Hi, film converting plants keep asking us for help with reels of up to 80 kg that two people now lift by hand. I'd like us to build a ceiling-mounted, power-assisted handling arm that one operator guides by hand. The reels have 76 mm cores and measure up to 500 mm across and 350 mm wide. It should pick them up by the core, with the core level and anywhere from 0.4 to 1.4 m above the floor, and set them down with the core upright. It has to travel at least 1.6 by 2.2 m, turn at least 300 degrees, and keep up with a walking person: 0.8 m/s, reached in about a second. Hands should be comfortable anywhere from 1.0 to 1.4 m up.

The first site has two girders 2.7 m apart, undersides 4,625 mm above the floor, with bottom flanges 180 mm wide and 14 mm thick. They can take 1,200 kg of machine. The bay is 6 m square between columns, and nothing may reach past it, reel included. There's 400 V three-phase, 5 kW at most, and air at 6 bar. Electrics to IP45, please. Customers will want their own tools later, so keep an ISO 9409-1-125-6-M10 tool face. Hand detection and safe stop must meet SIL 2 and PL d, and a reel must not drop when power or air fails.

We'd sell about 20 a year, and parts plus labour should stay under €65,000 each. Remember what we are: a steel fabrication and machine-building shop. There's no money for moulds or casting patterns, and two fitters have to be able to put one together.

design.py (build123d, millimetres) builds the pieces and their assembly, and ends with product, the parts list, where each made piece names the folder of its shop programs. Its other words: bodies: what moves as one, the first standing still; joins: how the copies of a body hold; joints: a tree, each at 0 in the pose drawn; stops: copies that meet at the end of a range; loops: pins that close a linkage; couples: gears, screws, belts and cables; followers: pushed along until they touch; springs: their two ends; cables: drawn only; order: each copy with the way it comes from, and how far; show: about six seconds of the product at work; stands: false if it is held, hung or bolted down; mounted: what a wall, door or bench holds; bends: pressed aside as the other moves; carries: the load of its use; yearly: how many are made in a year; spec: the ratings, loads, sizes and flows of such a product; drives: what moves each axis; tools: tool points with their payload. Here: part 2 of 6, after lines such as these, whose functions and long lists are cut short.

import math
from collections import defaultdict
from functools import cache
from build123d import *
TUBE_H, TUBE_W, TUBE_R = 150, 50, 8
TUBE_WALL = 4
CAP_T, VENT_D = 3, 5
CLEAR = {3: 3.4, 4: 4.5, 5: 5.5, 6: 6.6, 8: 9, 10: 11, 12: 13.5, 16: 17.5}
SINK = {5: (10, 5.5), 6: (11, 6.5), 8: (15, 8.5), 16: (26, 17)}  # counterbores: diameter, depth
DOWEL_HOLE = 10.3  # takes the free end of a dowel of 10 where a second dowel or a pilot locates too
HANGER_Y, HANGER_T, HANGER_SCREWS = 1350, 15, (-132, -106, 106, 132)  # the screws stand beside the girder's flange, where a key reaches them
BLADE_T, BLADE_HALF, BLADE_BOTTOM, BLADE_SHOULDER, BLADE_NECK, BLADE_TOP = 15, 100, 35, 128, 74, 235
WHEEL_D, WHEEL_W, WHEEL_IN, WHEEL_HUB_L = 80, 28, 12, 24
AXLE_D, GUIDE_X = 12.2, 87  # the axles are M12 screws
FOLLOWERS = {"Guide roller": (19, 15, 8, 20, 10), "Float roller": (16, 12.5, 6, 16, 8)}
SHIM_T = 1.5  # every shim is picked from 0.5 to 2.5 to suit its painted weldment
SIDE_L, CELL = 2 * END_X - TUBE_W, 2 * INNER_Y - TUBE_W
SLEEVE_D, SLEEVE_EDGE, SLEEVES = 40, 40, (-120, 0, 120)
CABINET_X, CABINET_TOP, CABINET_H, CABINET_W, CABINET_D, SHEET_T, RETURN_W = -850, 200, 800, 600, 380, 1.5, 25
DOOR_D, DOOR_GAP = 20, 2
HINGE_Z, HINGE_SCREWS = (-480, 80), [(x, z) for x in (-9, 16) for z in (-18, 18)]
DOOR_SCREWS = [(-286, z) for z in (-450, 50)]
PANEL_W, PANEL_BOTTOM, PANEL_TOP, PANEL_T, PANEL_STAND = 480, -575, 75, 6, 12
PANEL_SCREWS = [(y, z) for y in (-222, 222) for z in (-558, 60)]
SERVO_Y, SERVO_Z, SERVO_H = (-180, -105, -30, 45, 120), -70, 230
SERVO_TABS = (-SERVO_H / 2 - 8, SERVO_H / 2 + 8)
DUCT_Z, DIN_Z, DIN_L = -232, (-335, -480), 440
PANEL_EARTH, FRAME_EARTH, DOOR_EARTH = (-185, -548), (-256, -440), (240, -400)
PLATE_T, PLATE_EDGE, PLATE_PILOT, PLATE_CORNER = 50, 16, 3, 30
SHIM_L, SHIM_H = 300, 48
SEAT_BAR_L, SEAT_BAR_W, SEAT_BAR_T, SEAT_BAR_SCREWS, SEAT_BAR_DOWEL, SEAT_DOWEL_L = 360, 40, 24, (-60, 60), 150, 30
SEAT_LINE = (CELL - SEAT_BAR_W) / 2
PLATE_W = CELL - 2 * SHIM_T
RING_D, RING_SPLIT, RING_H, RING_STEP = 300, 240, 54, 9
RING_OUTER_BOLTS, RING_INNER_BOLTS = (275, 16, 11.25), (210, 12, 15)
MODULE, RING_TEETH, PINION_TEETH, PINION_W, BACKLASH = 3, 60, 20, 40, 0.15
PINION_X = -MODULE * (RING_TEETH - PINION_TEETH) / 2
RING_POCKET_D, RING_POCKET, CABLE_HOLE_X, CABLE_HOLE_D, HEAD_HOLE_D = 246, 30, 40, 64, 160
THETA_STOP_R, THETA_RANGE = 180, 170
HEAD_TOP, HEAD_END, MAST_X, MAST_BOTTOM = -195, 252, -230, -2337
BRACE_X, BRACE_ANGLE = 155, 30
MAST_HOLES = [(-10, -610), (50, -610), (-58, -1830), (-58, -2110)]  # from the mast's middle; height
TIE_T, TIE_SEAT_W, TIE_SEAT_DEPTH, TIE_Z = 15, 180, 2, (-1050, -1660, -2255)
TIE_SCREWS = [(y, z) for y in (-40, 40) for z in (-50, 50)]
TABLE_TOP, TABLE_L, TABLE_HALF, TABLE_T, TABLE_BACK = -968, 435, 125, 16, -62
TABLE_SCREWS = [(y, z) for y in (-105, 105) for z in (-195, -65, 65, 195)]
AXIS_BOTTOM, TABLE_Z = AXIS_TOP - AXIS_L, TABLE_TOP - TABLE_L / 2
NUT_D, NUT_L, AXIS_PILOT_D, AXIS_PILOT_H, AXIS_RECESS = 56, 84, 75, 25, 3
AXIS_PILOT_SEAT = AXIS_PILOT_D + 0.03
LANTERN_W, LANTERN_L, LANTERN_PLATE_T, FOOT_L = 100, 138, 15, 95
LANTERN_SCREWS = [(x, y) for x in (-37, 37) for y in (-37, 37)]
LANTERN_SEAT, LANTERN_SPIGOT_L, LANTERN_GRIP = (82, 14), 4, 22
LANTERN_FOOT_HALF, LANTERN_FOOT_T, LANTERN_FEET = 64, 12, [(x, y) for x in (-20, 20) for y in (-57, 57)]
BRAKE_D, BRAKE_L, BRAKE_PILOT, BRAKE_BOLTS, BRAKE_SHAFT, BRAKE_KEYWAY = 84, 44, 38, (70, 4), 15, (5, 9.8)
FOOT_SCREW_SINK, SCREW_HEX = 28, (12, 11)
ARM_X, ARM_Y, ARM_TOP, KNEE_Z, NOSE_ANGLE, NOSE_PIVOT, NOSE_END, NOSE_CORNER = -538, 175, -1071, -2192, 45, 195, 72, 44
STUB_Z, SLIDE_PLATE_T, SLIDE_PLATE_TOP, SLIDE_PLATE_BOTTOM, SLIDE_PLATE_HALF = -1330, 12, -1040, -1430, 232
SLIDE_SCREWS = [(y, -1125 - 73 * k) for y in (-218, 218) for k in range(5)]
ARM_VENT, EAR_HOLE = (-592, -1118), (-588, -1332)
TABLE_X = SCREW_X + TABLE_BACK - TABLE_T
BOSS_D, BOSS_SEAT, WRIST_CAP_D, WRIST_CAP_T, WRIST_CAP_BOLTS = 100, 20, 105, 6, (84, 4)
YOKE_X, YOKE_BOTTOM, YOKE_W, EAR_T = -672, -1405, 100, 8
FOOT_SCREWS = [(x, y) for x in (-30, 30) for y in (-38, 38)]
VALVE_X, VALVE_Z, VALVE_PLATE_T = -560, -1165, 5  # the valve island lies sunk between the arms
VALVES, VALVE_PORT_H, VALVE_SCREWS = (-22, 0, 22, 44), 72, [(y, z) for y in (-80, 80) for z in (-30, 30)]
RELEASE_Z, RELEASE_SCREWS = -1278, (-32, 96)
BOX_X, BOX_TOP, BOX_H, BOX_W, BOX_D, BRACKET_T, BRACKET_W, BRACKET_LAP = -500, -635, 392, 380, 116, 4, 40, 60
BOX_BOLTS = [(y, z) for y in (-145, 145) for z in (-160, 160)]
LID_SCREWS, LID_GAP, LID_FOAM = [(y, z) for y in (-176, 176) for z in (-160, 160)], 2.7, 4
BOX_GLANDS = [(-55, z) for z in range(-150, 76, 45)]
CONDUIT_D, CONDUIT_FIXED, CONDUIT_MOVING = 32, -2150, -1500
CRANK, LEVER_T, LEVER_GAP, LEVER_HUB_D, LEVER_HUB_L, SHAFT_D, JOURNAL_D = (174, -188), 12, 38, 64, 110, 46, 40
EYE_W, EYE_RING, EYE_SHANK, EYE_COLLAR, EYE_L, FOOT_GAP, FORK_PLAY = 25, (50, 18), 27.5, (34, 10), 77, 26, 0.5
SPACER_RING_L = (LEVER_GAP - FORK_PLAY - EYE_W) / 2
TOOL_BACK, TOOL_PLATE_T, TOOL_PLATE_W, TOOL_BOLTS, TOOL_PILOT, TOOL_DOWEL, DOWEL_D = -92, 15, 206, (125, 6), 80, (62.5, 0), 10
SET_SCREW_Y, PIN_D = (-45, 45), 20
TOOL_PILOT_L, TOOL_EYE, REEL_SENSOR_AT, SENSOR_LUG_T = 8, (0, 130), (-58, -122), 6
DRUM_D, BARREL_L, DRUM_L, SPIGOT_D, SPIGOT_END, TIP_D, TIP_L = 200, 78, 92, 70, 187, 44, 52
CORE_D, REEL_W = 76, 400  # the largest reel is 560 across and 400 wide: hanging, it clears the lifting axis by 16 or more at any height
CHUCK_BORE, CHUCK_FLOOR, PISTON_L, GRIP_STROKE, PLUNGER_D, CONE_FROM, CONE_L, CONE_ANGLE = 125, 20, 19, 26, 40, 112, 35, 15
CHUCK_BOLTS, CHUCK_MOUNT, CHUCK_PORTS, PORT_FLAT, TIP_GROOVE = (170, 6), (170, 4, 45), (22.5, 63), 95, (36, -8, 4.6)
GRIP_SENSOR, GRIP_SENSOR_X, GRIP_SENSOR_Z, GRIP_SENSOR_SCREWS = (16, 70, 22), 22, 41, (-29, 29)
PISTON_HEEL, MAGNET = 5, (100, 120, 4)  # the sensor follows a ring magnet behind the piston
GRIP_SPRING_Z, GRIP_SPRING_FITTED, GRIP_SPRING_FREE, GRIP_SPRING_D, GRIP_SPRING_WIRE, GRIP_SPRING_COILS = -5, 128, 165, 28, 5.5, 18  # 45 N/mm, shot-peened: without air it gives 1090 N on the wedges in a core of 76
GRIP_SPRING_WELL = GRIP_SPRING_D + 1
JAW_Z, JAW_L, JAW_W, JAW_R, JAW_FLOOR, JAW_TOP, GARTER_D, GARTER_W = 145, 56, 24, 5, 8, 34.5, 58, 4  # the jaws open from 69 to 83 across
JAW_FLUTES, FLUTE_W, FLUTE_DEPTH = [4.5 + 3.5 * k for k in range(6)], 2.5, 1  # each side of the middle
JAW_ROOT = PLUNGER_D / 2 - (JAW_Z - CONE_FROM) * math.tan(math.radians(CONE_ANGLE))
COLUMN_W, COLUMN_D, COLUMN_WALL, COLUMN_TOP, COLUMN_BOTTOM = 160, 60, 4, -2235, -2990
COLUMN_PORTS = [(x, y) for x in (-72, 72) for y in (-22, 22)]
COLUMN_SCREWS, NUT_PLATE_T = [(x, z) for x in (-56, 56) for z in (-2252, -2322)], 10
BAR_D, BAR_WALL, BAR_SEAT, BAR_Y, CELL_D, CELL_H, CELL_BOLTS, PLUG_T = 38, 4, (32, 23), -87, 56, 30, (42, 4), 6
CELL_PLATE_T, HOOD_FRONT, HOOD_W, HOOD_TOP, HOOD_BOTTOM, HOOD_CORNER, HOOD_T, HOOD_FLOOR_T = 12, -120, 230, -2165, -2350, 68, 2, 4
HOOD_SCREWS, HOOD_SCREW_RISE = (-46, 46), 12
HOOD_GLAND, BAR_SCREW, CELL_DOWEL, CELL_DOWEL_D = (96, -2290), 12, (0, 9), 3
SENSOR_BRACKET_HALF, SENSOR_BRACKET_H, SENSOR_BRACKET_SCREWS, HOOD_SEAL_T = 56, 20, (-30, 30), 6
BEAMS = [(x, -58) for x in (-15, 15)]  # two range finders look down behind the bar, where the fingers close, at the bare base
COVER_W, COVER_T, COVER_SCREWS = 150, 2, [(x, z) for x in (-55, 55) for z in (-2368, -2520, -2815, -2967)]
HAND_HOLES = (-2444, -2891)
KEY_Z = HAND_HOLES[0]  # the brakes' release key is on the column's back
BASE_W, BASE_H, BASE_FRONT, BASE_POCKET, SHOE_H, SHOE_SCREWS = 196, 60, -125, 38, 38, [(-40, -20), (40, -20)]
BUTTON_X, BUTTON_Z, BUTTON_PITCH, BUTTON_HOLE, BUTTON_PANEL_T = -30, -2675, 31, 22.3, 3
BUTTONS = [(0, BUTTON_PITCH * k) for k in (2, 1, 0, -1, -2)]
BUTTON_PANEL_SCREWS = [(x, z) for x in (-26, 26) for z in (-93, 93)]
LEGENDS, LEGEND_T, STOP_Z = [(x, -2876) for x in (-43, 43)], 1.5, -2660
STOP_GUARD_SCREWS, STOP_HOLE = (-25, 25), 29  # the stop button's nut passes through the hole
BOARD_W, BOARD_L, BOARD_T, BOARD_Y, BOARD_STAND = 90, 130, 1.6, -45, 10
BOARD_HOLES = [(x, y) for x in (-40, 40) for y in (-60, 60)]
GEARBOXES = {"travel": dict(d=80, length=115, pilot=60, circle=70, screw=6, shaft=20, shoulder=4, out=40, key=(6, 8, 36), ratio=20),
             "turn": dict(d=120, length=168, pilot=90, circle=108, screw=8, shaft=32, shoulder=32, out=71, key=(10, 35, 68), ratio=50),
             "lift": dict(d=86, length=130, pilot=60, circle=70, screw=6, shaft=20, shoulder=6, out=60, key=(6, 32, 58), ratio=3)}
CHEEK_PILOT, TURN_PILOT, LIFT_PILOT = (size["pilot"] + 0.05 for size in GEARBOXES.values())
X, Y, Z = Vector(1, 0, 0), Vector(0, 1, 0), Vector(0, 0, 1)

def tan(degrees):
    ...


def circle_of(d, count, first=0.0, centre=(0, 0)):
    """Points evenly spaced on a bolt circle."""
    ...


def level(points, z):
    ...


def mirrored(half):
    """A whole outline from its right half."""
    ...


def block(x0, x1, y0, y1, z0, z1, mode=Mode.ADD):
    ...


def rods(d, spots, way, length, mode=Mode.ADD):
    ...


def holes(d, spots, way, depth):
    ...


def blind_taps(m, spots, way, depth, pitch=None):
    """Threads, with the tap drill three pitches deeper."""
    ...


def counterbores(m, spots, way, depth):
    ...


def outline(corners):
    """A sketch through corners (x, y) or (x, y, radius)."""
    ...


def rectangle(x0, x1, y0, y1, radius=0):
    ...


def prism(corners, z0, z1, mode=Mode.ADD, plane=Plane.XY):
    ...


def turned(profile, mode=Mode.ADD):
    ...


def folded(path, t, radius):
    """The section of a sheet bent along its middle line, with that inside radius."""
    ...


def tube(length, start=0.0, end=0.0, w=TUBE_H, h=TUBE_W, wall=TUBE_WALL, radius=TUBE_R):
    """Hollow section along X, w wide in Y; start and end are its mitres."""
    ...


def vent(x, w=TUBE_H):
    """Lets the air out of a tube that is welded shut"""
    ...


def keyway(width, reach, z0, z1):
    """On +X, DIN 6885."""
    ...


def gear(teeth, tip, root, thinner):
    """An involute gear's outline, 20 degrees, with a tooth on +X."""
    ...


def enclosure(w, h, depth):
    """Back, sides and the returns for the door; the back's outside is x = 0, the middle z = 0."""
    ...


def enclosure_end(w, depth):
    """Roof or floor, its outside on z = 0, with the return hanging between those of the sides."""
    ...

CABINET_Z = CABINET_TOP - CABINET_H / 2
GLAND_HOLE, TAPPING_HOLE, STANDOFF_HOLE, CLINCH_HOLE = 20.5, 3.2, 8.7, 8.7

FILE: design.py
def make_cabinet_end():
    with BuildPart() as part:
        enclosure_end(CABINET_W, CABINET_D)
    return part.part


def make_cabinet_door():
    """A tray, its outside on z = 0; x lies along the runway."""
    def pan(half):
        return folded([(SHEET_T / 2 - half, DOOR_D), (SHEET_T / 2 - half, SHEET_T / 2), (half - SHEET_T / 2, SHEET_T / 2), (half - SHEET_T / 2, DOOR_D)], SHEET_T, SHEET_T)

    w, h, corner = CABINET_W / 2, CABINET_H / 2, 2 * SHEET_T + 1
    with BuildPart() as part:
        prism(pan(w), corner - h, h - corner, plane=Plane.XZ)
        prism(pan(h), corner - w, w - corner, plane=Plane.YZ)
        holes(CLEAR[6], [(y, z - CABINET_Z) for y, z in DOOR_SCREWS], Z, SHEET_T)
        holes(TAPPING_HOLE, [(w, hinge + z - CABINET_Z, DOOR_D + DOOR_GAP + x) for hinge in HINGE_Z for x, z in HINGE_SCREWS if x < 0], -X, SHEET_T)
    return part.part


SERVO_SCREWS = [(y, SERVO_Z + z) for y in SERVO_Y for z in SERVO_TABS]
ROW_SCREWS = [(y, z) for z in (DUCT_Z, *DIN_Z) for y in (10 - DIN_L / 2, DIN_L / 2 - 10)]


def make_mounting_panel():
    with BuildPart() as part:
        prism(rectangle(-PANEL_W / 2, PANEL_W / 2, PANEL_BOTTOM, PANEL_TOP, 5), 0, PANEL_T)
        holes(CLEAR[6], PANEL_SCREWS, Z, PANEL_T)
        holes(5, SERVO_SCREWS + ROW_SCREWS, Z, PANEL_T)
        holes(6, [PANEL_EARTH], Z, PANEL_T)
    return part.part


BOX_Z, BOX_DIN_L = BOX_TOP - BOX_H / 2, 260
BOX_DIN_SCREWS = [(y, 0) for y in (10 - BOX_DIN_L / 2, BOX_DIN_L / 2 - 10)]


def make_box_body():
    with BuildPart() as part:
        enclosure(BOX_W, BOX_H, BOX_D)
        holes(CLEAR[4], [(0, y, z) for y, z in BOX_BOLTS + BOX_DIN_SCREWS], -X, SHEET_T)
        holes(TAPPING_HOLE, [(-BOX_D, y, z) for y, z in LID_SCREWS], X, SHEET_T)
        holes(GLAND_HOLE, [(x, BOX_W / 2, z) for x, z in BOX_GLANDS], -Y, SHEET_T)
    return part.part


def make_box_end():
    with BuildPart() as part:
        enclosure_end(BOX_W, BOX_D)
    return part.part


def make_box_lid():
    with BuildPart() as part:
        prism(rectangle(-BOX_W / 2, BOX_W / 2, -BOX_H / 2, BOX_H / 2, 4), 0, SHEET_T)
        holes(CLEAR[4], LID_SCREWS, Z, SHEET_T)
    return part.part


# ---------------------------------------------------------------- turning axis and head frame
CELL_PLATE = [(x * (PLATE_W / 2 - a), y * (PLATE_W / 2 - b)) for x, y, cut in ((1, -1, 1), (1, 1, -1), (-1, 1, 1), (-1, -1, -1)) for a, b in ((PLATE_CORNER, 0), (0, PLATE_CORNER))[::cut]]


def make_ring_plate():
    size = GEARBOXES["turn"]
    with BuildPart() as part:
        prism(CELL_PLATE, 0, PLATE_T)
        holes(RING_D + 0.1, [(0, 0)], Z, PLATE_PILOT)
        holes(RING_POCKET_D, [(0, 0, PLATE_T)], -Z, RING_POCKET)
        holes(TURN_PILOT, [(PINION_X, 0)], Z, PLATE_T)
        holes(CABLE_HOLE_D, [(CABLE_HOLE_X, 0)], Z, PLATE_T)
        holes(CLEAR[8], circle_of(size["circle"], 4, 45, (PINION_X, 0)), Z, PLATE_T)
        holes(CLEAR[10], circle_of(*RING_OUTER_BOLTS), Z, PLATE_T)
        blind_taps(8, [(-THETA_STOP_R, 0)], Z, 15)
        for side in (-1, 1):
            blind_taps(16, [(side * PLATE_W / 2, y, PLATE_T - PLATE_EDGE) for y in SLEEVES], X * -side, 31)
            blind_taps(10, [(side * SEAT_LINE, y, PLATE_T) for y in SEAT_BAR_SCREWS], -Z, 24)
            holes(DOWEL_D, [(side * SEAT_LINE, side * SEAT_BAR_DOWEL, PLATE_T)], -Z, SEAT_DOWEL_L / 2)
    return part.part


def make_head_plate():
    with BuildPart() as part:
        prism(CELL_PLATE, 0, PLATE_T)
        holes(RING_SPLIT + 0.1, [(0, 0, PLATE_T)], -Z, PLATE_PILOT)
        holes(HEAD_HOLE_D, [(0, 0)], Z, PLATE_T)
        holes(CLEAR[10], circle_of(*RING_INNER_BOLTS), Z, PLATE_T)
        blind_taps(8, [(THETA_STOP_R, 0, PLATE_T)], -Z, 15)
        for side in (-1, 1):
            blind_taps(16, [(x, side * PLATE_W / 2, PLATE_EDGE) for x in SLEEVES], Y * -side, 31)
            blind_taps(10, [(x, side * SEAT_LINE) for x in SEAT_BAR_SCREWS], Z, 24)
            holes(DOWEL_D, [(side * SEAT_BAR_DOWEL, side * SEAT_LINE)], Z, SEAT_DOWEL_L / 2)
    return part.part


def make_seat_bar():
    """Welded along a tube, then faced on z = 0 and drilled with its fellow: the pair sets ring plate or head plate square and on its dowels"""
    with BuildPart() as part:
        block(-SEAT_BAR_L / 2, SEAT_BAR_L / 2, -SEAT_BAR_W / 2, SEAT_BAR_W / 2, 0, SEAT_BAR_T)
        holes(CLEAR[10], [(x, 0) for x in SEAT_BAR_SCREWS], Z, SEAT_BAR_T)
        holes(DOWEL_HOLE, [(SEAT_BAR_DOWEL, 0)], Z, SEAT_BAR_T)
    return part.part


def make_shim():
    """Takes up what the weldment leaves beside a plate; its three screws lie on y = 0."""
    with BuildPart() as part:
        prism(rectangle(-SHIM_L / 2, SHIM_L / 2, PLATE_EDGE - SHIM_H, PLATE_EDGE, 3), 0, SHIM_T)
        holes(CLEAR[16], [(x, 0) for x in SLEEVES], Z, SHIM_T)
    return part.part


PINION_BORE, PINION_KEYWAY, PINION_TIP = GEARBOXES["turn"]["shaft"] + 0.02, (10, 19.3), MODULE * (PINION_TEETH + 2)
PINION_BLANK = [(PINION_BORE, 0, 0.5), (PINION_TIP, 0), (PINION_TIP, PINION_W), (PINION_BORE, PINION_W, 0.5)]


def make_pinion():
    with BuildPart() as part:
        extrude(gear(PINION_TEETH, PINION_TIP / 2, PINION_TIP / 2 - 2.25 * MODULE, BACKLASH), PINION_W, dir=Z)
        turned([(0, 0), (PINION_BORE + 1, 0), (PINION_BORE, 0.5), (PINION_BORE, PINION_W - 0.5), (PINION_BORE + 1, PINION_W), (0, PINION_W)], Mode.SUBTRACT)
        keyway(*PINION_KEYWAY, 0, PINION_W)
    return part.part


HEAD_Z = HEAD_TOP - TUBE_H / 2
HEAD_BEAM_CUT, MAST_CUT = (HEAD_END - MAST_X, -45, 0), (HEAD_Z - MAST_BOTTOM, 45, 0)  # length and mitres
BRACE_CUT = ((BRACE_X - MAST_X - TUBE_H / 2) / math.sin(math.radians(BRACE_ANGLE)), -BRACE_ANGLE, 90 - BRACE_ANGLE)
CLIP_SCREWS = (-28, 28)


def make_head_beam():
    with BuildPart() as part:
        tube(*HEAD_BEAM_CUT)
        holes(SLEEVE_D, [(x - MAST_X, TUBE_H / 2 - SLEEVE_EDGE, TUBE_W / 2) for x in SLEEVES], -Z, TUBE_W)
    return part.part


def make_mast():
    """Near and far mast are drilled alike."""
    with BuildPart() as part:
        tube(*MAST_CUT)
        holes(CLEAR[8], [(HEAD_Z - z, x, TUBE_W / 2) for x, z in MAST_HOLES + COLUMN_SCREWS], -Z, TUBE_WALL)
        holes(4, [(HEAD_Z - CONDUIT_FIXED + z, -TUBE_H / 2, 0) for z in CLIP_SCREWS], Y, TUBE_WALL)
    return part.part


def make_nut_plate():
    """Gives the column's screws their thread inside the near mast"""
    with BuildPart() as part:
        prism(rectangle(-66, 66, 3, 97, 3), 0, NUT_PLATE_T)
        holes(8, [(x, z - MAST_BOTTOM) for x, z in COLUMN_SCREWS], Z, NUT_PLATE_T)
    return part.part


def make_brace():
    with BuildPart() as part:
        tube(*BRACE_CUT)
        holes(VENT_D, [(BRACE_CUT[0] / 2, -TUBE_H / 2, 0)], Y, TUBE_WALL)
    return part.part


TIE_BACK = TIE_T - TIE_SEAT_DEPTH


def make_tie_plate():
    """The seat of the lifting axis, on z = 0, is milled across all three plates after welding."""
    with BuildPart() as part:
        prism(rectangle(-CELL / 2, CELL / 2, -TUBE_H / 2, TUBE_H / 2), -TIE_SEAT_DEPTH, TIE_BACK)
        block(-TIE_SEAT_W / 2, TIE_SEAT_W / 2, -TUBE_H / 2, TUBE_H / 2, -TIE_SEAT_DEPTH, 0, Mode.SUBTRACT)
        holes(CLEAR[8], TIE_SCREWS, Z, TIE_BACK)
        holes(4, [(0, z) for z in CLIP_SCREWS], Z, TIE_BACK)
    return part.part


# ---------------------------------------------------------------- lifting axis
TABLE = mirrored([(SLIDE_PLATE_HALF, SLIDE_PLATE_BOTTOM - TABLE_Z, 8), (SLIDE_PLATE_HALF, SLIDE_PLATE_TOP - TABLE_Z, 8), (TABLE_HALF, SLIDE_PLATE_TOP - TABLE_Z, 12), (TABLE_HALF, TABLE_L / 2)])


def make_table():
    """Adapts the module's carriage to the slide. x lies along the runway, y upward; the side toward the slide is z = 0."""
    with BuildPart() as part:
        prism(TABLE, 0, TABLE_T)
        counterbores(8, TABLE_SCREWS, Z, TABLE_T)
        holes(8, [(y, z - TABLE_Z) for y, z in SLIDE_SCREWS], Z, TABLE_T)
    return part.part


GEARBOX_PLATE, LANTERN_SPIGOT_D = rectangle(-LANTERN_W / 2, LANTERN_W / 2, -LANTERN_W / 2, LANTERN_W / 2, 2), LANTERN_SEAT[0] - 0.04


def make_coupling_housing():
    """Its bore slides over the module's pilot, and the seat on top, bored in line with it, centres the gearbox plate."""
    half = LANTERN_W / 2
    with BuildPart() as part:
        block(-half, half, -half, half, 0, LANTERN_L)
        block(-half, half, -LANTERN_FOOT_HALF, LANTERN_FOOT_HALF, 0, LANTERN_FOOT_T)
        holes(AXIS_PILOT_SEAT, [(0, 0)], Z, LANTERN_L)
        holes(LANTERN_SEAT[0], [(0, 0, LANTERN_L)], -Z, LANTERN_SEAT[1])
        holes(CLEAR[8], LANTERN_SCREWS, Z, LANTERN_L)
        holes(SINK[8][0], LANTERN_SCREWS, Z, LANTERN_L - LANTERN_GRIP)
        holes(CLEAR[6], LANTERN_FEET, Z, LANTERN_FOOT_T)
        holes(16, [(half, 0, z) for z in (58, 110)], -X, half - 30)  # for the key of the coupling's clamp screws
    return part.part


def make_gearbox_plate():
    """The gearbox lies on z = 0; its pilot and the spigot are cut in one set-up."""
    high = LANTERN_PLATE_T + LANTERN_SPIGOT_L
    with BuildPart() as part:
        prism(GEARBOX_PLATE, 0, LANTERN_PLATE_T)
        rods(LANTERN_SPIGOT_D, [(0, 0)], Z, high)
        holes(LIFT_PILOT, [(0, 0)], Z, high)
        holes(CLEAR[6], circle_of(GEARBOXES["lift"]["circle"], 4, 45), Z, high)
        holes(8, LANTERN_SCREWS, Z, LANTERN_PLATE_T)
    return part.part


FOOT_HOLLOW, FOOT_SPIGOT = (88, 65), (AXIS_PILOT_D - 0.04, AXIS_RECESS - 0.5)


def make_screw_foot():
    """Houses the second brake, on the screw's lower shaft end. Its spigot centres it on the module; the brake goes into the hollow from below."""
    top = FOOT_L + FOOT_SPIGOT[1]
    with BuildPart() as part:
        block(-LANTERN_W / 2, LANTERN_W / 2, -LANTERN_W / 2, LANTERN_W / 2, 0, FOOT_L)
        turned([(0, FOOT_L), (FOOT_SPIGOT[0], FOOT_L), (FOOT_SPIGOT[0], top, 0.5), (0, top)])
        turned([(0, top), (BRAKE_PILOT + 2, top), (BRAKE_PILOT, top - 1), (BRAKE_PILOT, 0), (0, 0)], Mode.SUBTRACT)
        holes(FOOT_HOLLOW[0], [(0, 0)], Z, FOOT_HOLLOW[1])
        blind_taps(5, level(circle_of(*BRAKE_BOLTS), FOOT_HOLLOW[1]), Z, 13)
        holes(CLEAR[6], LANTERN_SCREWS, Z, FOOT_L)
        holes(SINK[6][0], LANTERN_SCREWS, Z, FOOT_SCREW_SINK)
    return part.part


# ---------------------------------------------------------------- slide
ARM_Z, PLATE_X = ARM_TOP - TUBE_H / 2, TABLE_X - SLIDE_PLATE_T
ARM_CUT, SHOULDER_CUT = (ARM_Z - KNEE_Z, 45, NOSE_ANGLE / 2), (PLATE_X - ARM_X, -45, 0)
STUB_L, NOSE_L, BOSS_HOLE = PLATE_X - ARM_X - TUBE_H / 2, NOSE_PIVOT + NOSE_END, BOSS_D + 0.2


def make_slide_arm():
    with BuildPart() as part:
        tube(*ARM_CUT)
        holes(4, [(ARM_Z - CONDUIT_MOVING + z, 0, -TUBE_W / 2) for z in CLIP_SCREWS], Z, TUBE_WALL)
        holes(4, [(ARM_Z - RELEASE_Z - z, -TUBE_H / 2, 0) for z in RELEASE_SCREWS], Y, TUBE_WALL)
        holes(6, [(ARM_Z - ARM_VENT[1], ARM_VENT[0] - ARM_X, TUBE_W / 2)], -Z, TUBE_WALL)  # vent
    return part.part


def make_shoulder():
    with BuildPart() as part:
        tube(*SHOULDER_CUT)
    return part.part


def make_stub():
    with BuildPart() as part:
        tube(STUB_L)
        vent(STUB_L / 2)
    return part.part


def nose_tip(grow=0.0):
    """The three facets at the nose's end, grown outward."""
    reach, side = NOSE_L + grow, TUBE_H / 2 - NOSE_CORNER + grow * tan(22.5)
    return [(reach - NOSE_CORNER, -side - NOSE_CORNER), (reach, -side), (reach, side), (reach - NOSE_CORNER, side + NOSE_CORNER)]


def nose_outline():
    a, b, c, d = nose_tip()
    return [(-TUBE_H, -TUBE_H / 2 - 5), (a[0] - 5, a[1] - 5), (*b, 6), (*c, 6), (d[0] - 5, d[1] + 5), (-TUBE_H, TUBE_H / 2 + 5)]


def make_nose():
    with BuildPart() as part:
        tube(NOSE_L, -NOSE_ANGLE / 2)
        prism(nose_outline(), -TUBE_W, TUBE_W, Mode.INTERSECT)
        holes(BOSS_HOLE, [(NOSE_PIVOT, 0, TUBE_W / 2)], -Z, TUBE_W)
    return part.part


def make_nose_cap():
    a, b, c, d = [(x - NOSE_L, y) for x, y in nose_tip(CAP_T / 2)]
    with BuildPart() as part:
        prism(folded([(a[0] + 2, a[1] + 2), b, c, (d[0] + 2, d[1] - 2)], CAP_T, 5), 2 - TUBE_W / 2, TUBE_W / 2 - 2)
    return part.part


BOSS_BORE, WELD_SPARE = 67.98, 1  # seat of a 6008; what is left in a bore until the welding is done
WRIST_BOSS = [(60, 0, 0.5), (BOSS_D, 0, 1), (BOSS_D, TUBE_W, 1), (BOSS_BORE - WELD_SPARE, TUBE_W, 1.5), (BOSS_BORE - WELD_SPARE, TUBE_W - BOSS_SEAT), (60, TUBE_W - BOSS_SEAT)]


def make_wrist_boss():
    with BuildPart() as part:
        turned(WRIST_BOSS)
        holes(BOSS_BORE, [(0, 0, TUBE_W)], -Z, BOSS_SEAT)
        blind_taps(6, level(circle_of(*WRIST_CAP_BOLTS), TUBE_W), -Z, 13)
    return part.part


WRIST_CAP = [(0, 0), (60, 0), (60, -5), (67.9, -5, 0.5), (67.9, 0), (WRIST_CAP_D, 0), (WRIST_CAP_D, WRIST_CAP_T, 1.5), (0, WRIST_CAP_T)]


def make_wrist_cap():
    with BuildPart() as part:
        turned(WRIST_CAP)
        holes(CLEAR[6], circle_of(*WRIST_CAP_BOLTS), Z, WRIST_CAP_T)
    return part.part


def make_slide_plate():
    with BuildPart() as part:
        prism(rectangle(-SLIDE_PLATE_HALF, SLIDE_PLATE_HALF, SLIDE_PLATE_BOTTOM - TABLE_Z, SLIDE_PLATE_TOP - TABLE_Z, 8), 0, SLIDE_PLATE_T)
        prism(rectangle(-60, 60, -170, 90, 25), 0, SLIDE_PLATE_T, Mode.SUBTRACT)
        holes(CLEAR[8], [(y, z - TABLE_Z) for y, z in SLIDE_SCREWS], Z, SLIDE_PLATE_T)
    return part.part


def make_yoke_ear():
    """x counts from the cylinder's pivot, y from the yoke's underside."""
    lap, front = ARM_X - TUBE_H / 2 + 35 - YOKE_X, -YOKE_W / 2 - 4
    with BuildPart() as part:
        prism([(front, -4, 4), (lap, -4, 4), (lap, 150, 4), (lap - 42, 150), (front, 58, 10)], 0, EAR_T)
        holes(8, [(EAR_HOLE[0] - YOKE_X, EAR_HOLE[1] - YOKE_BOTTOM)], Z, EAR_T)  # vents the lap while it is welded
    return part.part


YOKE, SLIDE_W = dict(w=YOKE_W, h=TUBE_W, wall=8, radius=12), 2 * ARM_Y + TUBE_W


def make_yoke():
    with BuildPart() as part:
        tube(SLIDE_W, **YOKE)
        holes(8, [(SLIDE_W / 2 + y, x, -TUBE_W / 2) for x, y in FOOT_SCREWS], Z, YOKE["wall"])
    return part.part


def make_valve_plate():
    with BuildPart() as part:
        prism(rectangle(TUBE_W / 2 - ARM_Y, ARM_Y - TUBE_W / 2, -45, 45), 0, VALVE_PLATE_T)
        holes(5, VALVE_SCREWS, Z, VALVE_PLATE_T)
    return part.part


def make_box_bracket():
    """A channel behind the box; its flanges run on down the outsides of the arms."""
    side, top, lap = (SLIDE_W + BRACKET_T) / 2, BOX_H / 2 + 3, ARM_TOP - BOX_Z
    with BuildPart() as part:
        prism(folded([(BRACKET_W, -side), (BRACKET_T / 2, -side), (BRACKET_T / 2, side), (BRACKET_W, side)], BRACKET_T, 4), lap - BRACKET_LAP, top)
        block(0, 3.5 * BRACKET_T, -SLIDE_W, SLIDE_W, lap - BRACKET_LAP, lap + 25, Mode.SUBTRACT)
        holes(4, [(0, y, z) for y, z in BOX_BOLTS + BOX_DIN_SCREWS], X, BRACKET_T)
    return part.part


# ---------------------------------------------------------------- wrist and chuck
BEARING_Y, JOURNAL_FIT = ARM_Y + TUBE_W / 2 - BOSS_SEAT, JOURNAL_D + 0.01
SHAFT_SHOULDER, SHAFT_END = BEARING_Y - 0.25, BEARING_Y + 16  # the caps don't load the bearings against each other


def wrist_shaft(journal):
    half = [(SHAFT_D - 0.04, SHAFT_SHOULDER, 0.5), (journal, SHAFT_SHOULDER), (journal, SHAFT_END, 1 + (journal - JOURNAL_FIT) / 2), (0, SHAFT_END)]
    return [(d, -z, *rest) for d, z, *rest in reversed(half)] + half


def make_wrist_shaft():
    with BuildPart() as part:
        turned(wrist_shaft(JOURNAL_FIT))
    return part.part


LEVER_HOLES = {5: (65, -65), 8.5: (82, -112), 12: (106, -112)}
LEVER_HUB = [(SHAFT_D - WELD_SPARE, -LEVER_HUB_L / 2, 1.5), (LEVER_HUB_D, -LEVER_HUB_L / 2, 1), (LEVER_HUB_D, LEVER_HUB_L / 2, 1), (SHAFT_D - WELD_SPARE, LEVER_HUB_L / 2, 1.5)]


def make_lever_hub():
    with BuildPart() as part:
        turned(LEVER_HUB)
        holes(SHAFT_D, [(0, 0, -LEVER_HUB_L / 2)], Z, LEVER_HUB_L)
        holes(8, [(LEVER_HUB_D / 2, 0, y) for y in SET_SCREW_Y], -X, LEVER_HUB_D / 2 - 15)
    return part.part


def make_lever_cheek():
    x, z = CRANK
    with BuildPart() as part:
        prism([(TOOL_BACK, -95), (22, -108, 40), (x - 14, z - 24), (x + 26, z + 10), (96, -2, 60), (25, 60, 40), (TOOL_BACK, 90)], 0, LEVER_T)
        rods(56, [CRANK], Z, LEVER_T)
        holes(LEVER_HUB_D + 0.4, [(0, 0)], Z, LEVER_T)
        holes(PIN_D, [CRANK], Z, LEVER_T)
        for d, spot in LEVER_HOLES.items():
            holes(d, [spot], Z, LEVER_T)
    return part.part


def make_tool_plate():
    """Threads, recess and pin hole of ISO 9409-1-125-6-M10. The chuck's bore covers those threads, so it has four of its own."""
    half = TOOL_PLATE_W / 2
    with BuildPart() as part:
        prism(mirrored([(half, -half, 30), (half, half, 30), (20, half, 8), (20, TOOL_EYE[1] + 18, 12)]), 0, TOOL_PLATE_T)
        holes(16, [TOOL_EYE], Z, TOOL_PLATE_T)  # lifting eye
        holes(TOOL_PILOT, [(0, 0, TOOL_PLATE_T)], -Z, TOOL_PILOT_L + 1)
        holes(10, circle_of(*TOOL_BOLTS, 30), Z, TOOL_PLATE_T)
        holes(8, circle_of(*CHUCK_MOUNT), Z, TOOL_PLATE_T)
        holes(DOWEL_D, [TOOL_DOWEL], Z, TOOL_PLATE_T)
    return part.part


def make_sensor_lug():
    with BuildPart() as part:
        prism(mirrored([(LEVER_GAP / 2, -15, 8), (LEVER_GAP / 2, 45)]), 0, SENSOR_LUG_T)
        holes(12, [(0, 0)], Z, SENSOR_LUG_T)  # M12 x 1
    return part.part


def pin_length(gap):
    return gap + 2 * LEVER_T + FORK_PLAY


def pin_profile(gap):
    return [(0, -5), (28, -5, 1), (28, 0), (PIN_D - 0.04, 0), (PIN_D - 0.04, pin_length(gap), 1), (0, pin_length(gap))]


def fork_pin(gap):
    with BuildPart() as part:
        turned(pin_profile(gap))
        blind_taps(10, [(0, 0, pin_length(gap))], -Z, 16)
    return part.part


def make_clevis_pin():
    return fork_pin(FOOT_GAP)


def make_rod_pin():
    return fork_pin(LEVER_GAP)


SPACER_RING = [(PIN_D + 0.2, 0, 0.3), (25, 0, 0.3), (25, SPACER_RING_L, 0.3), (PIN_D + 0.2, SPACER_RING_L, 0.3)]


def make_spacer_ring():
    """One stands each side of the rod eye."""
    with BuildPart() as part:
        turned(SPACER_RING)
    return part.part


CHUCK_BARREL = [(0, -TOOL_PILOT_L), (TOOL_PILOT - 0.05, -TOOL_PILOT_L, 0.5), (TOOL_PILOT - 0.05, 0), (DRUM_D, 0, 1), (DRUM_D, BARREL_L, 0.5), (CHUCK_BORE, BARREL_L, 1.5), (CHUCK_BORE, CHUCK_FLOOR), (0, CHUCK_FLOOR)]

def make_chuck_barrel():
    ports = [(0, PORT_FLAT, z) for z in CHUCK_PORTS]
    with BuildPart() as part:
        turned(CHUCK_BARREL)
        block(-DRUM_D / 4, DRUM_D / 4, PORT_FLAT, DRUM_D, 0, BARREL_L, Mode.SUBTRACT)  # sealing face of the ports, ISO 9974-1, and seat of the grip sensor
        blind_taps(5, [(GRIP_SENSOR_X, PORT_FLAT, GRIP_SENSOR_Z + z) for z in GRIP_SENSOR_SCREWS], -Y, 10)
        holes(GRIP_SPRING_WELL, [(0, 0, GRIP_SPRING_Z)], Z, BARREL_L)
        holes(CLEAR[8], circle_of(*CHUCK_MOUNT), Z, BARREL_L)
        holes(DOWEL_HOLE, [TOOL_DOWEL], Z, 12)
        blind_taps(6, level(circle_of(*CHUCK_BOLTS), BARREL_L), -Z, 15)
        blind_taps(10, ports, -Y, 10, 1)  # M10 x 1 for the check valves
        holes(4, ports, -Y, PORT_FLAT - CHUCK_BORE / 2 + 1)
    return part.part


HEAD_FACE, SEAL_W, SEAL_DEPTH = CHUCK_FLOOR + PISTON_L + GRIP_STROKE, 4.8, 2.8  # grooves for O-rings of 3.5
HEAD_SEAL_Z, PISTON_SEAL_Z, PLUNGER_SEAL_Z = HEAD_FACE + 8, CHUCK_FLOOR + 12, HEAD_FACE + 9
CHUCK_HEAD = [(PLUNGER_D, HEAD_FACE, 1.5), (CHUCK_BORE - 0.1, HEAD_FACE, 1), (CHUCK_BORE - 0.1, BARREL_L), (DRUM_D, BARREL_L, 0.5), (DRUM_D, DRUM_L, 2), (CORE_D - 0.5, DRUM_L),
              (CORE_D - 0.5, DRUM_L + 10), (SPIGOT_D, DRUM_L + 15), (SPIGOT_D, SPIGOT_END, 6), (PLUNGER_D, SPIGOT_END, 0.5)]  # the core's mouth bears on the land at the spigot's root
HEAD_GROOVES = [(CHUCK_BORE - 2 * SEAL_DEPTH, HEAD_SEAL_Z, SEAL_W), (GARTER_D, JAW_Z, GARTER_W)]  # root diameter, middle, width
PISTON_GROOVES = [(CHUCK_BORE - 2 * SEAL_DEPTH, PISTON_SEAL_Z, SEAL_W), (PLUNGER_D - 2 * SEAL_DEPTH, PLUNGER_SEAL_Z, SEAL_W)]
JAW_ANGLES = (30, 150, 270)
JAW_WINDOW = rectangle(-JAW_W / 2 - 0.15, JAW_W / 2 + 0.15, JAW_Z - JAW_L / 2 - 0.15, JAW_Z + JAW_L / 2 + 0.15, JAW_R + 0.1)


def grooves(rows):
    for root, z, width in rows:
        turned(rectangle(root, root + 16, z - width / 2, z + width / 2), Mode.SUBTRACT)


def make_chuck_head():
    with BuildPart() as part:
        turned(CHUCK_HEAD)
        grooves(HEAD_GROOVES)
        counterbores(6, level(circle_of(*CHUCK_BOLTS), DRUM_L), -Z, DRUM_L - BARREL_L)
        counterbores(8, level(circle_of(*CHUCK_MOUNT), DRUM_L), -Z, DRUM_L - BARREL_L)
        holes(4, [(0, SPIGOT_D / 2, SPIGOT_END + TIP_GROOVE[1])], -Y, (SPIGOT_D - PLUNGER_D) / 2 + 1)
        for angle in JAW_ANGLES:
            prism(JAW_WINDOW, 10, SPIGOT_D, Mode.SUBTRACT, Plane.YZ.rotated((0, 0, angle)))
    return part.part


CONE_END, GRIP_SPRING_TOP = CONE_FROM + CONE_L, GRIP_SPRING_Z + GRIP_SPRING_FITTED
CHUCK_PISTON = [(0, CHUCK_FLOOR), (60, CHUCK_FLOOR), (60, CHUCK_FLOOR + PISTON_HEEL), (CHUCK_BORE - 0.15, CHUCK_FLOOR + PISTON_HEEL, 1), (CHUCK_BORE - 0.15, CHUCK_FLOOR + PISTON_L, 1.5), (PLUNGER_D - 0.08, CHUCK_FLOOR + PISTON_L),
                (PLUNGER_D - 0.08, CONE_FROM - 4), (PLUNGER_D - 0.5, CONE_FROM - 3), (PLUNGER_D - 0.5, CONE_END, 1), (0, CONE_END)]


def make_chuck_piston():
    """Each jaw rides on a flat, hardened wedge, which is packed with grease through the tip."""
    wedge = [(PLUNGER_D / 2, CONE_FROM), (PLUNGER_D / 2, CONE_END), (PLUNGER_D / 2 - CONE_L * tan(CONE_ANGLE), CONE_END)]
    with BuildPart() as part:
        turned(CHUCK_PISTON)
        grooves(PISTON_GROOVES)
        holes(GRIP_SPRING_WELL, [(0, 0, GRIP_SPRING_TOP)], -Z, GRIP_SPRING_FITTED)
        for angle in JAW_ANGLES:
            prism(wedge, -PLUNGER_D / 2, PLUNGER_D / 2, Mode.SUBTRACT, Plane.XZ.rotated((0, 0, angle)))
    return part.part


def make_grip_spring():
    """Keeps the wedges home, and so the reel held, with no air at all."""
    with BuildPart() as part:
        rods(GRIP_SPRING_D, [(0, 0)], Z, GRIP_SPRING_FITTED)
        holes(GRIP_SPRING_D - 2 * GRIP_SPRING_WIRE, [(0, 0)], Z, GRIP_SPRING_FITTED)
    return part.part


JAW_CENTRE = JAW_TOP - CORE_D / 2


def make_jaw():
    """x points outward from the chuck's axis, y toward the tip. The face has the core's radius; the flutes across it leave teeth."""
    with BuildPart() as part:
        prism(rectangle(-JAW_L / 2, JAW_L / 2, -JAW_W / 2, JAW_W / 2, JAW_R), JAW_FLOOR, JAW_TOP + 1, plane=Plane.YZ)
        rods(CORE_D, [(JAW_CENTRE, -JAW_L, 0)], Y, 2 * JAW_L, Mode.INTERSECT)
        split(bisect_by=Plane((JAW_ROOT, 0, 0), z_dir=(1, tan(CONE_ANGLE), 0)), keep=Keep.TOP)
        with BuildSketch():
            with Locations(*[(JAW_CENTRE - CORE_D / 2, side * y) for y in JAW_FLUTES for side in (-1, 1)]):
                Rectangle(2 * FLUTE_DEPTH, FLUTE_W)
        revolve(axis=Axis((JAW_CENTRE, 0, 0), Y), mode=Mode.SUBTRACT)
        with BuildSketch():  # groove of the garter ring
            with Locations((-GARTER_D / 2 - 10, 0)):
                Rectangle(20, GARTER_W)
        revolve(axis=Axis.Y, mode=Mode.SUBTRACT)
    return part.part


CHUCK_TIP = [(0, -13), (PLUNGER_D - 0.1, -13, 0.5), (PLUNGER_D - 0.1, 0), (TIP_D, 0), (TIP_D, TIP_L - 14), (TIP_D - 10, TIP_L), (0, TIP_L)]


def make_chuck_tip():
    with BuildPart() as part:
        turned(CHUCK_TIP)
        grooves([TIP_GROOVE])  # for the set screw
    return part.part


# ---------------------------------------------------------------- control column
COLUMN_L = COLUMN_TOP - COLUMN_BOTTOM
BUTTON_WINDOW = rectangle(BUTTON_X - 19, BUTTON_X + 19, BUTTON_Z - COLUMN_BOTTOM - 84, BUTTON_Z - COLUMN_BOTTOM + 84, 8)
COLUMN_WINDOWS = [BUTTON_WINDOW, *[rectangle(-35, 35, z - COLUMN_BOTTOM - 40, z - COLUMN_BOTTOM + 40, 8) for z in HAND_HOLES]]
FRONT_SCREWS = COVER_SCREWS + [(BUTTON_X + x, BUTTON_Z + z) for x, z in BUTTON_PANEL_SCREWS]
HOOD_SCREW_Z = HOOD_BOTTOM + HOOD_SCREW_RISE


def column_section():
    w, d, wall = COLUMN_W / 2, COLUMN_D / 2, COLUMN_WALL
    shell = mirrored([(w - 3, -d), (w, 3 - d), (w, d - 3), (w - 3, d)])
    return shell, [mirrored([(w - 15, wall - d), (w - 15, 15 - d), (w - wall, 15 - d), (w - wall, d - 15), (w - 15, d - 15), (w - 15, d - wall)])]


def make_column():
    shell, (hollow,) = column_section()
    front, back = lambda spots: [(x, -COLUMN_D / 2, z - COLUMN_BOTTOM) for x, z in spots], lambda spots: [(x, COLUMN_D / 2, z - COLUMN_BOTTOM) for x, z in spots]
    with BuildPart() as part:
        prism(shell, 0, COLUMN_L)
        prism(hollow, 0, COLUMN_L, Mode.SUBTRACT)
        for window in COLUMN_WINDOWS:
            prism(window, 0, COLUMN_D, Mode.SUBTRACT, Plane.XZ)
        holes(4, front(FRONT_SCREWS + [(x, HOOD_SCREW_Z) for x in SENSOR_BRACKET_SCREWS]), Y, COLUMN_WALL)
        holes(16, front(COLUMN_SCREWS), Y, COLUMN_WALL)  # lets screw and key through
        holes(CLEAR[8], back(COLUMN_SCREWS), -Y, COLUMN_WALL)
        holes(BUTTON_HOLE, back([(0, KEY_Z)]), -Y, COLUMN_WALL)
        holes(STOP_HOLE, [(COLUMN_W / 2, 0, STOP_Z - COLUMN_BOTTOM)], -X, COLUMN_WALL)
        holes(4, [(COLUMN_W / 2, 0, STOP_Z - COLUMN_BOTTOM + z) for z in STOP_GUARD_SCREWS], -X, COLUMN_WALL)
        blind_taps(6, COLUMN_PORTS, Z, 22)
        blind_taps(6, level(COLUMN_PORTS, COLUMN_L), -Z, 22)
    return part.part


def make_column_cover():
    """Shuts the hand holes through which the leads are drawn. Cover, button panel and stop guard are bedded in sealant."""
    with BuildPart() as part:
        prism(rectangle(-COVER_W / 2, COVER_W / 2, 1, HOOD_BOTTOM - HOOD_FLOOR_T - 1 - COLUMN_BOTTOM, 3), 0, COVER_T)
        prism(BUTTON_WINDOW, 0, COVER_T, Mode.SUBTRACT)
        holes(CLEAR[4], [(x, z - COLUMN_BOTTOM) for x, z in FRONT_SCREWS], Z, COVER_T)
    return part.part


def make_sensor_bracket():
    """A channel from the column to the hood's front. Its web, under z = 0, fills the slot in the hood's floor and carries the hand sensors"""
    half, t = SENSOR_BRACKET_HALF, HOOD_FLOOR_T
    front, back = HOOD_FRONT + t / 2, -(COLUMN_D + t) / 2
    with BuildPart() as part:
        prism(folded([(front, SENSOR_BRACKET_H), (front, -t / 2), (back, -t / 2), (back, SENSOR_BRACKET_H)], t, t), -half, half, plane=Plane.YZ)
        holes(BAR_D + 6, [(0, BAR_Y)], -Z, t)
        holes(12, BEAMS, -Z, t)  # M12 x 1
        holes(CLEAR[4], [(x, -COLUMN_D / 2, HOOD_SCREW_RISE) for x in SENSOR_BRACKET_SCREWS], -Y, t)
        holes(8, [(x, HOOD_FRONT, HOOD_SCREW_RISE) for x in SENSOR_BRACKET_SCREWS], Y, t)  # lets screw and key through
        holes(5, [(x, HOOD_FRONT, HOOD_SCREW_RISE) for x in HOOD_SCREWS], Y, t)
    return part.part


def make_cell_plate():
    with BuildPart() as part:
        prism(rectangle(-COLUMN_W / 2, COLUMN_W / 2, HOOD_FRONT, COLUMN_D / 2, 3), 0, CELL_PLATE_T)
        holes(CLEAR[6], COLUMN_PORTS, Z, CELL_PLATE_T)
        holes(CLEAR[5], circle_of(*CELL_BOLTS, 45, (0, BAR_Y)), Z, CELL_PLATE_T)
        holes(3, [(x, BOARD_Y + y) for x, y in BOARD_HOLES], Z, CELL_PLATE_T)
        holes(28, [(-56, 0)], Z, CELL_PLATE_T)  # cable ways
        holes(22, [(56, 0), (60, -60)], Z, CELL_PLATE_T)
    return part.part


COLUMN_BASE = mirrored([(25, BASE_FRONT), (BASE_W / 2, -50), (BASE_W / 2, COLUMN_D / 2)])
BASE_CHANNEL, CHANNEL_DEPTH = rectangle(-7, 7, BAR_Y, 0, 6.5), 28


def make_column_base():
    with BuildPart() as part:
        prism(COLUMN_BASE, 0, BASE_H)
        holes(CELL_D + 4, [(0, BAR_Y, BASE_H)], -Z, BASE_POCKET)
        prism(BASE_CHANNEL, BASE_H - CHANNEL_DEPTH, BASE_H, Mode.SUBTRACT)  # for the load cell's lead
        holes(CLEAR[5], circle_of(*CELL_BOLTS, 45, (0, BAR_Y)), Z, BASE_H)
        holes(CLEAR[6], COLUMN_PORTS, Z, BASE_H)
        blind_taps(5, SHOE_SCREWS, Z, 12)
    return part.part


def make_column_shoe():
    """A tapered cap over the screws under the base; its rim is z = 0."""
    def ring(inset, z):
        return Plane.XY.offset(z) * outline(mirrored([(25 - 0.4 * inset, BASE_FRONT + inset), (BASE_W / 2 - inset, -50 + 0.4 * inset), (BASE_W / 2 - inset, COLUMN_D / 2 - inset / 2)]))

    with BuildPart() as part:
        loft([ring(1, 0), ring(1, -10), ring(42, -SHOE_H)], ruled=True)
        loft([ring(5, 0), ring(5, -8), ring(44, 4 - SHOE_H)], ruled=True, mode=Mode.SUBTRACT)
        rods(16, SHOE_SCREWS, -Z, SHOE_H - 2)
        holes(CLEAR[5], SHOE_SCREWS, -Z, SHOE_H)
        holes(10.5, level(SHOE_SCREWS, -6), -Z, SHOE_H)
    return part.part


HOOD_H = HOOD_TOP - HOOD_BOTTOM


def hood_outline(inset=0.0):
    side, top, cut = HOOD_W / 2 - inset, HOOD_H - inset, HOOD_CORNER - inset * (1 - tan(22.5))
    return mirrored([(side, 0), (side, top - cut), (side - cut, top)])


def make_hood():
    with BuildPart() as part:
        prism(folded(hood_outline(HOOD_T / 2), HOOD_T, HOOD_T), 0, COLUMN_D / 2 - HOOD_FRONT)
    return part.part


def make_hood_front():
    with BuildPart() as part:
        prism([(x, y, 2 * HOOD_T) if y else (x, y) for x, y in hood_outline()], 0, HOOD_T)
        holes(CLEAR[5], [(x, HOOD_SCREW_RISE) for x in HOOD_SCREWS], Z, HOOD_T)
    return part.part


def make_hood_back():
    """Lies between column and mast, and shuts the hood behind"""
    with BuildPart() as part:
        prism([(x, y, 2 * HOOD_T) if y else (x, y) for x, y in hood_outline()], 0, HOOD_T)
        holes(CLEAR[8], [(x, z - HOOD_BOTTOM) for x, z in COLUMN_SCREWS], Z, HOOD_T)
        holes(GLAND_HOLE, [(HOOD_GLAND[0], HOOD_GLAND[1] - HOOD_BOTTOM)], Z, HOOD_T)
    return part.part


def make_hood_floor():
    side, gap = HOOD_W / 2 + 5, SENSOR_BRACKET_HALF + 0.5
    with BuildPart() as part:
        prism(rectangle(-side, side, HOOD_FRONT - 7, COLUMN_D / 2, 4), 0, HOOD_FLOOR_T)
        block(-COLUMN_W / 2 - 0.5, COLUMN_W / 2 + 0.5, -COLUMN_D / 2 - 0.5, COLUMN_D, 0, HOOD_FLOOR_T, Mode.SUBTRACT)
        block(-gap, gap, HOOD_FRONT, 0, 0, HOOD_FLOOR_T, Mode.SUBTRACT)
    return part.part


def make_hood_seal():
    """Closed-cell foam that covers the hood's floor and presses on hood, column, bar and sensors; it is too soft to load the bar"""
    press = 1
    side, w, d, leg = HOOD_W / 2 - HOOD_T + press, COLUMN_W / 2 - press, COLUMN_D / 2, SENSOR_BRACKET_HALF - press
    with BuildPart() as part:
        prism(mirrored([(leg, HOOD_FRONT + HOOD_FLOOR_T - press), (leg, HOOD_FRONT - press), (side, HOOD_FRONT - press), (side, d + press), (w - 3, d + press), (w, d - 3), (w, 3 - d),
                        (w - 2, press - d), (leg, press - d), (leg, press - d - HOOD_FLOOR_T)]), 0, HOOD_SEAL_T)
        holes(BAR_D - 2 * press, [(0, BAR_Y)], Z, HOOD_SEAL_T)
        holes(12 - 2 * press, BEAMS, Z, HOOD_SEAL_T)
    return part.part


BAR_BOTTOM = COLUMN_BOTTOM - BASE_POCKET + CELL_H + PLUG_T
BAR_L = COLUMN_TOP - CELL_H - PLUG_T - 1 - BAR_BOTTOM  # floats 1 mm on the upper plug


def make_control_bar():
    d, depth = BAR_SEAT
    with BuildPart() as part:
        rods(BAR_D, [(0, 0)], Z, BAR_L)
        holes(BAR_D - 2 * BAR_WALL, [(0, 0)], Z, BAR_L)
        for z, way in ((0, 1), (BAR_L, -1)):  # reamed seats of the plugs, ending in the drill's cone
            turned([(0, z), (d, z), (d, z + way * depth), (0, z + way * (depth + d / 2 * tan(31)))], Mode.SUBTRACT)
        holes(CLEAR[4], [(BAR_D / 2, 0, BAR_SCREW)], -X, BAR_WALL)
    return part.part


BAR_PLUG = [(CLEAR[8], 0), (BAR_D, 0, 0.5), (BAR_D, PLUG_T), (BAR_SEAT[0] - 0.1, PLUG_T), (BAR_SEAT[0] - 0.1, 26, 1), (CLEAR[8], 26)]


def make_bar_plug():
    with BuildPart() as part:
        turned(BAR_PLUG)
        holes(4, [(BAR_SEAT[0] / 2, 0, PLUG_T + BAR_SCREW)], -X, BAR_SEAT[0] / 2 - 2)
        holes(CELL_DOWEL_D, [CELL_DOWEL], Z, 7)
    return part.part


def make_button_panel():
    with BuildPart() as part:
        prism(rectangle(-38, 38, -102, 102, 4), 0, BUTTON_PANEL_T)
        holes(BUTTON_HOLE, BUTTONS, Z, BUTTON_PANEL_T)
        holes(CLEAR[4], BUTTON_PANEL_SCREWS, Z, BUTTON_PANEL_T)
    return part.part


def make_legend_plate():
    with BuildPart() as part:
        prism(rectangle(-23, 23, -37, 37, 2), 0, LEGEND_T)
    return part.part


STOP_GUARD_T = 3
STOP_GUARD = [(22.5, 0), (64, 0), (68, 4), (68, 20, 1), (60, 20), (60, STOP_GUARD_T), (22.5, STOP_GUARD_T)]


def make_stop_guard():
    """The mushroom stands 9 above the rim, so a flat palm latches it (ISO 13850)."""
    with BuildPart() as part:
        turned(STOP_GUARD)
        holes(CLEAR[4], [(0, y) for y in STOP_GUARD_SCREWS], Z, STOP_GUARD_T)
    return part.part


def make_handle_board():
    with BuildPart() as part:
        block(-BOARD_W / 2, BOARD_W / 2, -BOARD_L / 2, BOARD_L / 2, 0, BOARD_T)
        holes(3.2, BOARD_HOLES, Z, BOARD_T)
    return part.part


# ---------------------------------------------------------------- bought pieces
HEADS = {"ISO4762": {3: (5.5, 3, 2.5), 5: (8.5, 5, 4), 6: (10, 6, 5), 8: (13, 8, 6), 10: (16, 10, 8), 12: (18, 12, 10), 16: (24, 16, 14)},
         "ISO7380": {4: (7.6, 2.2, 2.5), 5: (9.5, 2.75, 3), 6: (10.5, 3.3, 4), 10: (17.5, 5.5, 6)}}  # across, high, socket


def hexagon(across, z0, z1, mode=Mode.ADD):
    prism(circle_of(across / math.cos(math.pi / 6), 6), z0, z1, mode)


def make_screw(standard, m, length):
    with BuildPart() as part:
        if standard == "ISO4026":
            turned([(0, -length), (m, -length, 0.6), (m, 0), (0, 0)])
            hexagon(m / 2, -0.4 * length, 0, Mode.SUBTRACT)
        elif standard == "ISO4017":
            turned([(0, -length), (m, -length, 0.6), (m, 0), (0, 0)])
            hexagon(1.6 * m, 0, 0.64 * m)
        elif standard == "TAPPING":
            turned([(0, -length), (0.8, -length), (m, 0.8 * m - length), (m, 0), (8, 0), (8, 2), (5.2, 3.5), (0, 3.5)])
        else:
            across, high, socket = HEADS[standard][m]
            crown = [(across, high, 0.1 * high)] if standard == "ISO4762" else [(across, 0.15 * high), (0.9 * across, 0.4 * high), (1.25 * socket, high)]
            turned([(0, -length), (m, -length), (m, 0), (across, 0), *crown, (0, high)])
            hexagon(socket, 0.45 * high, high, Mode.SUBTRACT)
    return part.part


def make_ring(bore, outside, length, z=0.0):
    with BuildPart() as part:
        turned(rectangle(bore, outside, z, z + length))
    return part.part


def make_nut(bore, across, high, collar=0.0):
    with BuildPart() as part:
        hexagon(across, 0, high)
        if collar:
            rods(0.9 * across, [(0, 0, high)], Z, collar)
        holes(bore, [(0, 0)], Z, high + collar)
    return part.part


def make_o_ring(bore, cord):
    with BuildPart() as part:
        Torus((bore + cord) / 2, cord / 2)
    return part.part


def make_turned(profile):
    with BuildPart() as part:
        turned(profile)
    return part.part


def make_dowel(d, length):
    return make_turned([(0, 0), (d, 0, d / 10), (d, length, d / 10), (0, length)])


def make_buffer(d, length, m, stud):
    return make_turned([(0, -stud), (m, -stud), (m, 0), (d, 0), (d, length, 2), (0, length)])


def make_girder_clamp():
    """x points at the girder, whose flange lies under the nose."""
    with BuildPart() as part:
        prism([(-20, 0), (18, 0), (18, 14), (42, 14), (42, 21), (15, 30), (-20, 30)], -18, 18, plane=Plane.XZ)
        hexagon(18, 30, 38)
        rods(12, [(0, 0)], -Z, HANGER_T)
    return part.part


def wheel_race(play):
    """The parting of a track wheel and its bearing; z counts from the blade."""
    near, far = WHEEL_HUB_L - 11 - play, WHEEL_HUB_L + play
    return [(22 + 2 * play, near), (35 + 2 * play, near), (35 + 2 * play, far)]


def make_wheel():
    near = WHEEL_IN - BLADE_T / 2
    return make_turned([(WHEEL_D, near, 2.5), (WHEEL_D, near + WHEEL_W, 2.5), (46, near + WHEEL_W), *wheel_race(0.04)[::-1], (22.08, near)][::-1])


def make_wheel_hub():
    return make_turned([(AXLE_D, 0), (22, 0), *wheel_race(0), (AXLE_D, WHEEL_HUB_L)])


def make_follower(roller):
    d, collar, m, length, _ = FOLLOWERS[roller]
    with BuildPart() as part:
        turned([(0, -length), (m, -length, 0.5), (m, 0), (collar, 0), (collar, 0.6), (d, 0.6, 0.5), (d, 11.6, 0.5), (0, 11.6)])
        hexagon(4, 8, 12, Mode.SUBTRACT)
    return part.part
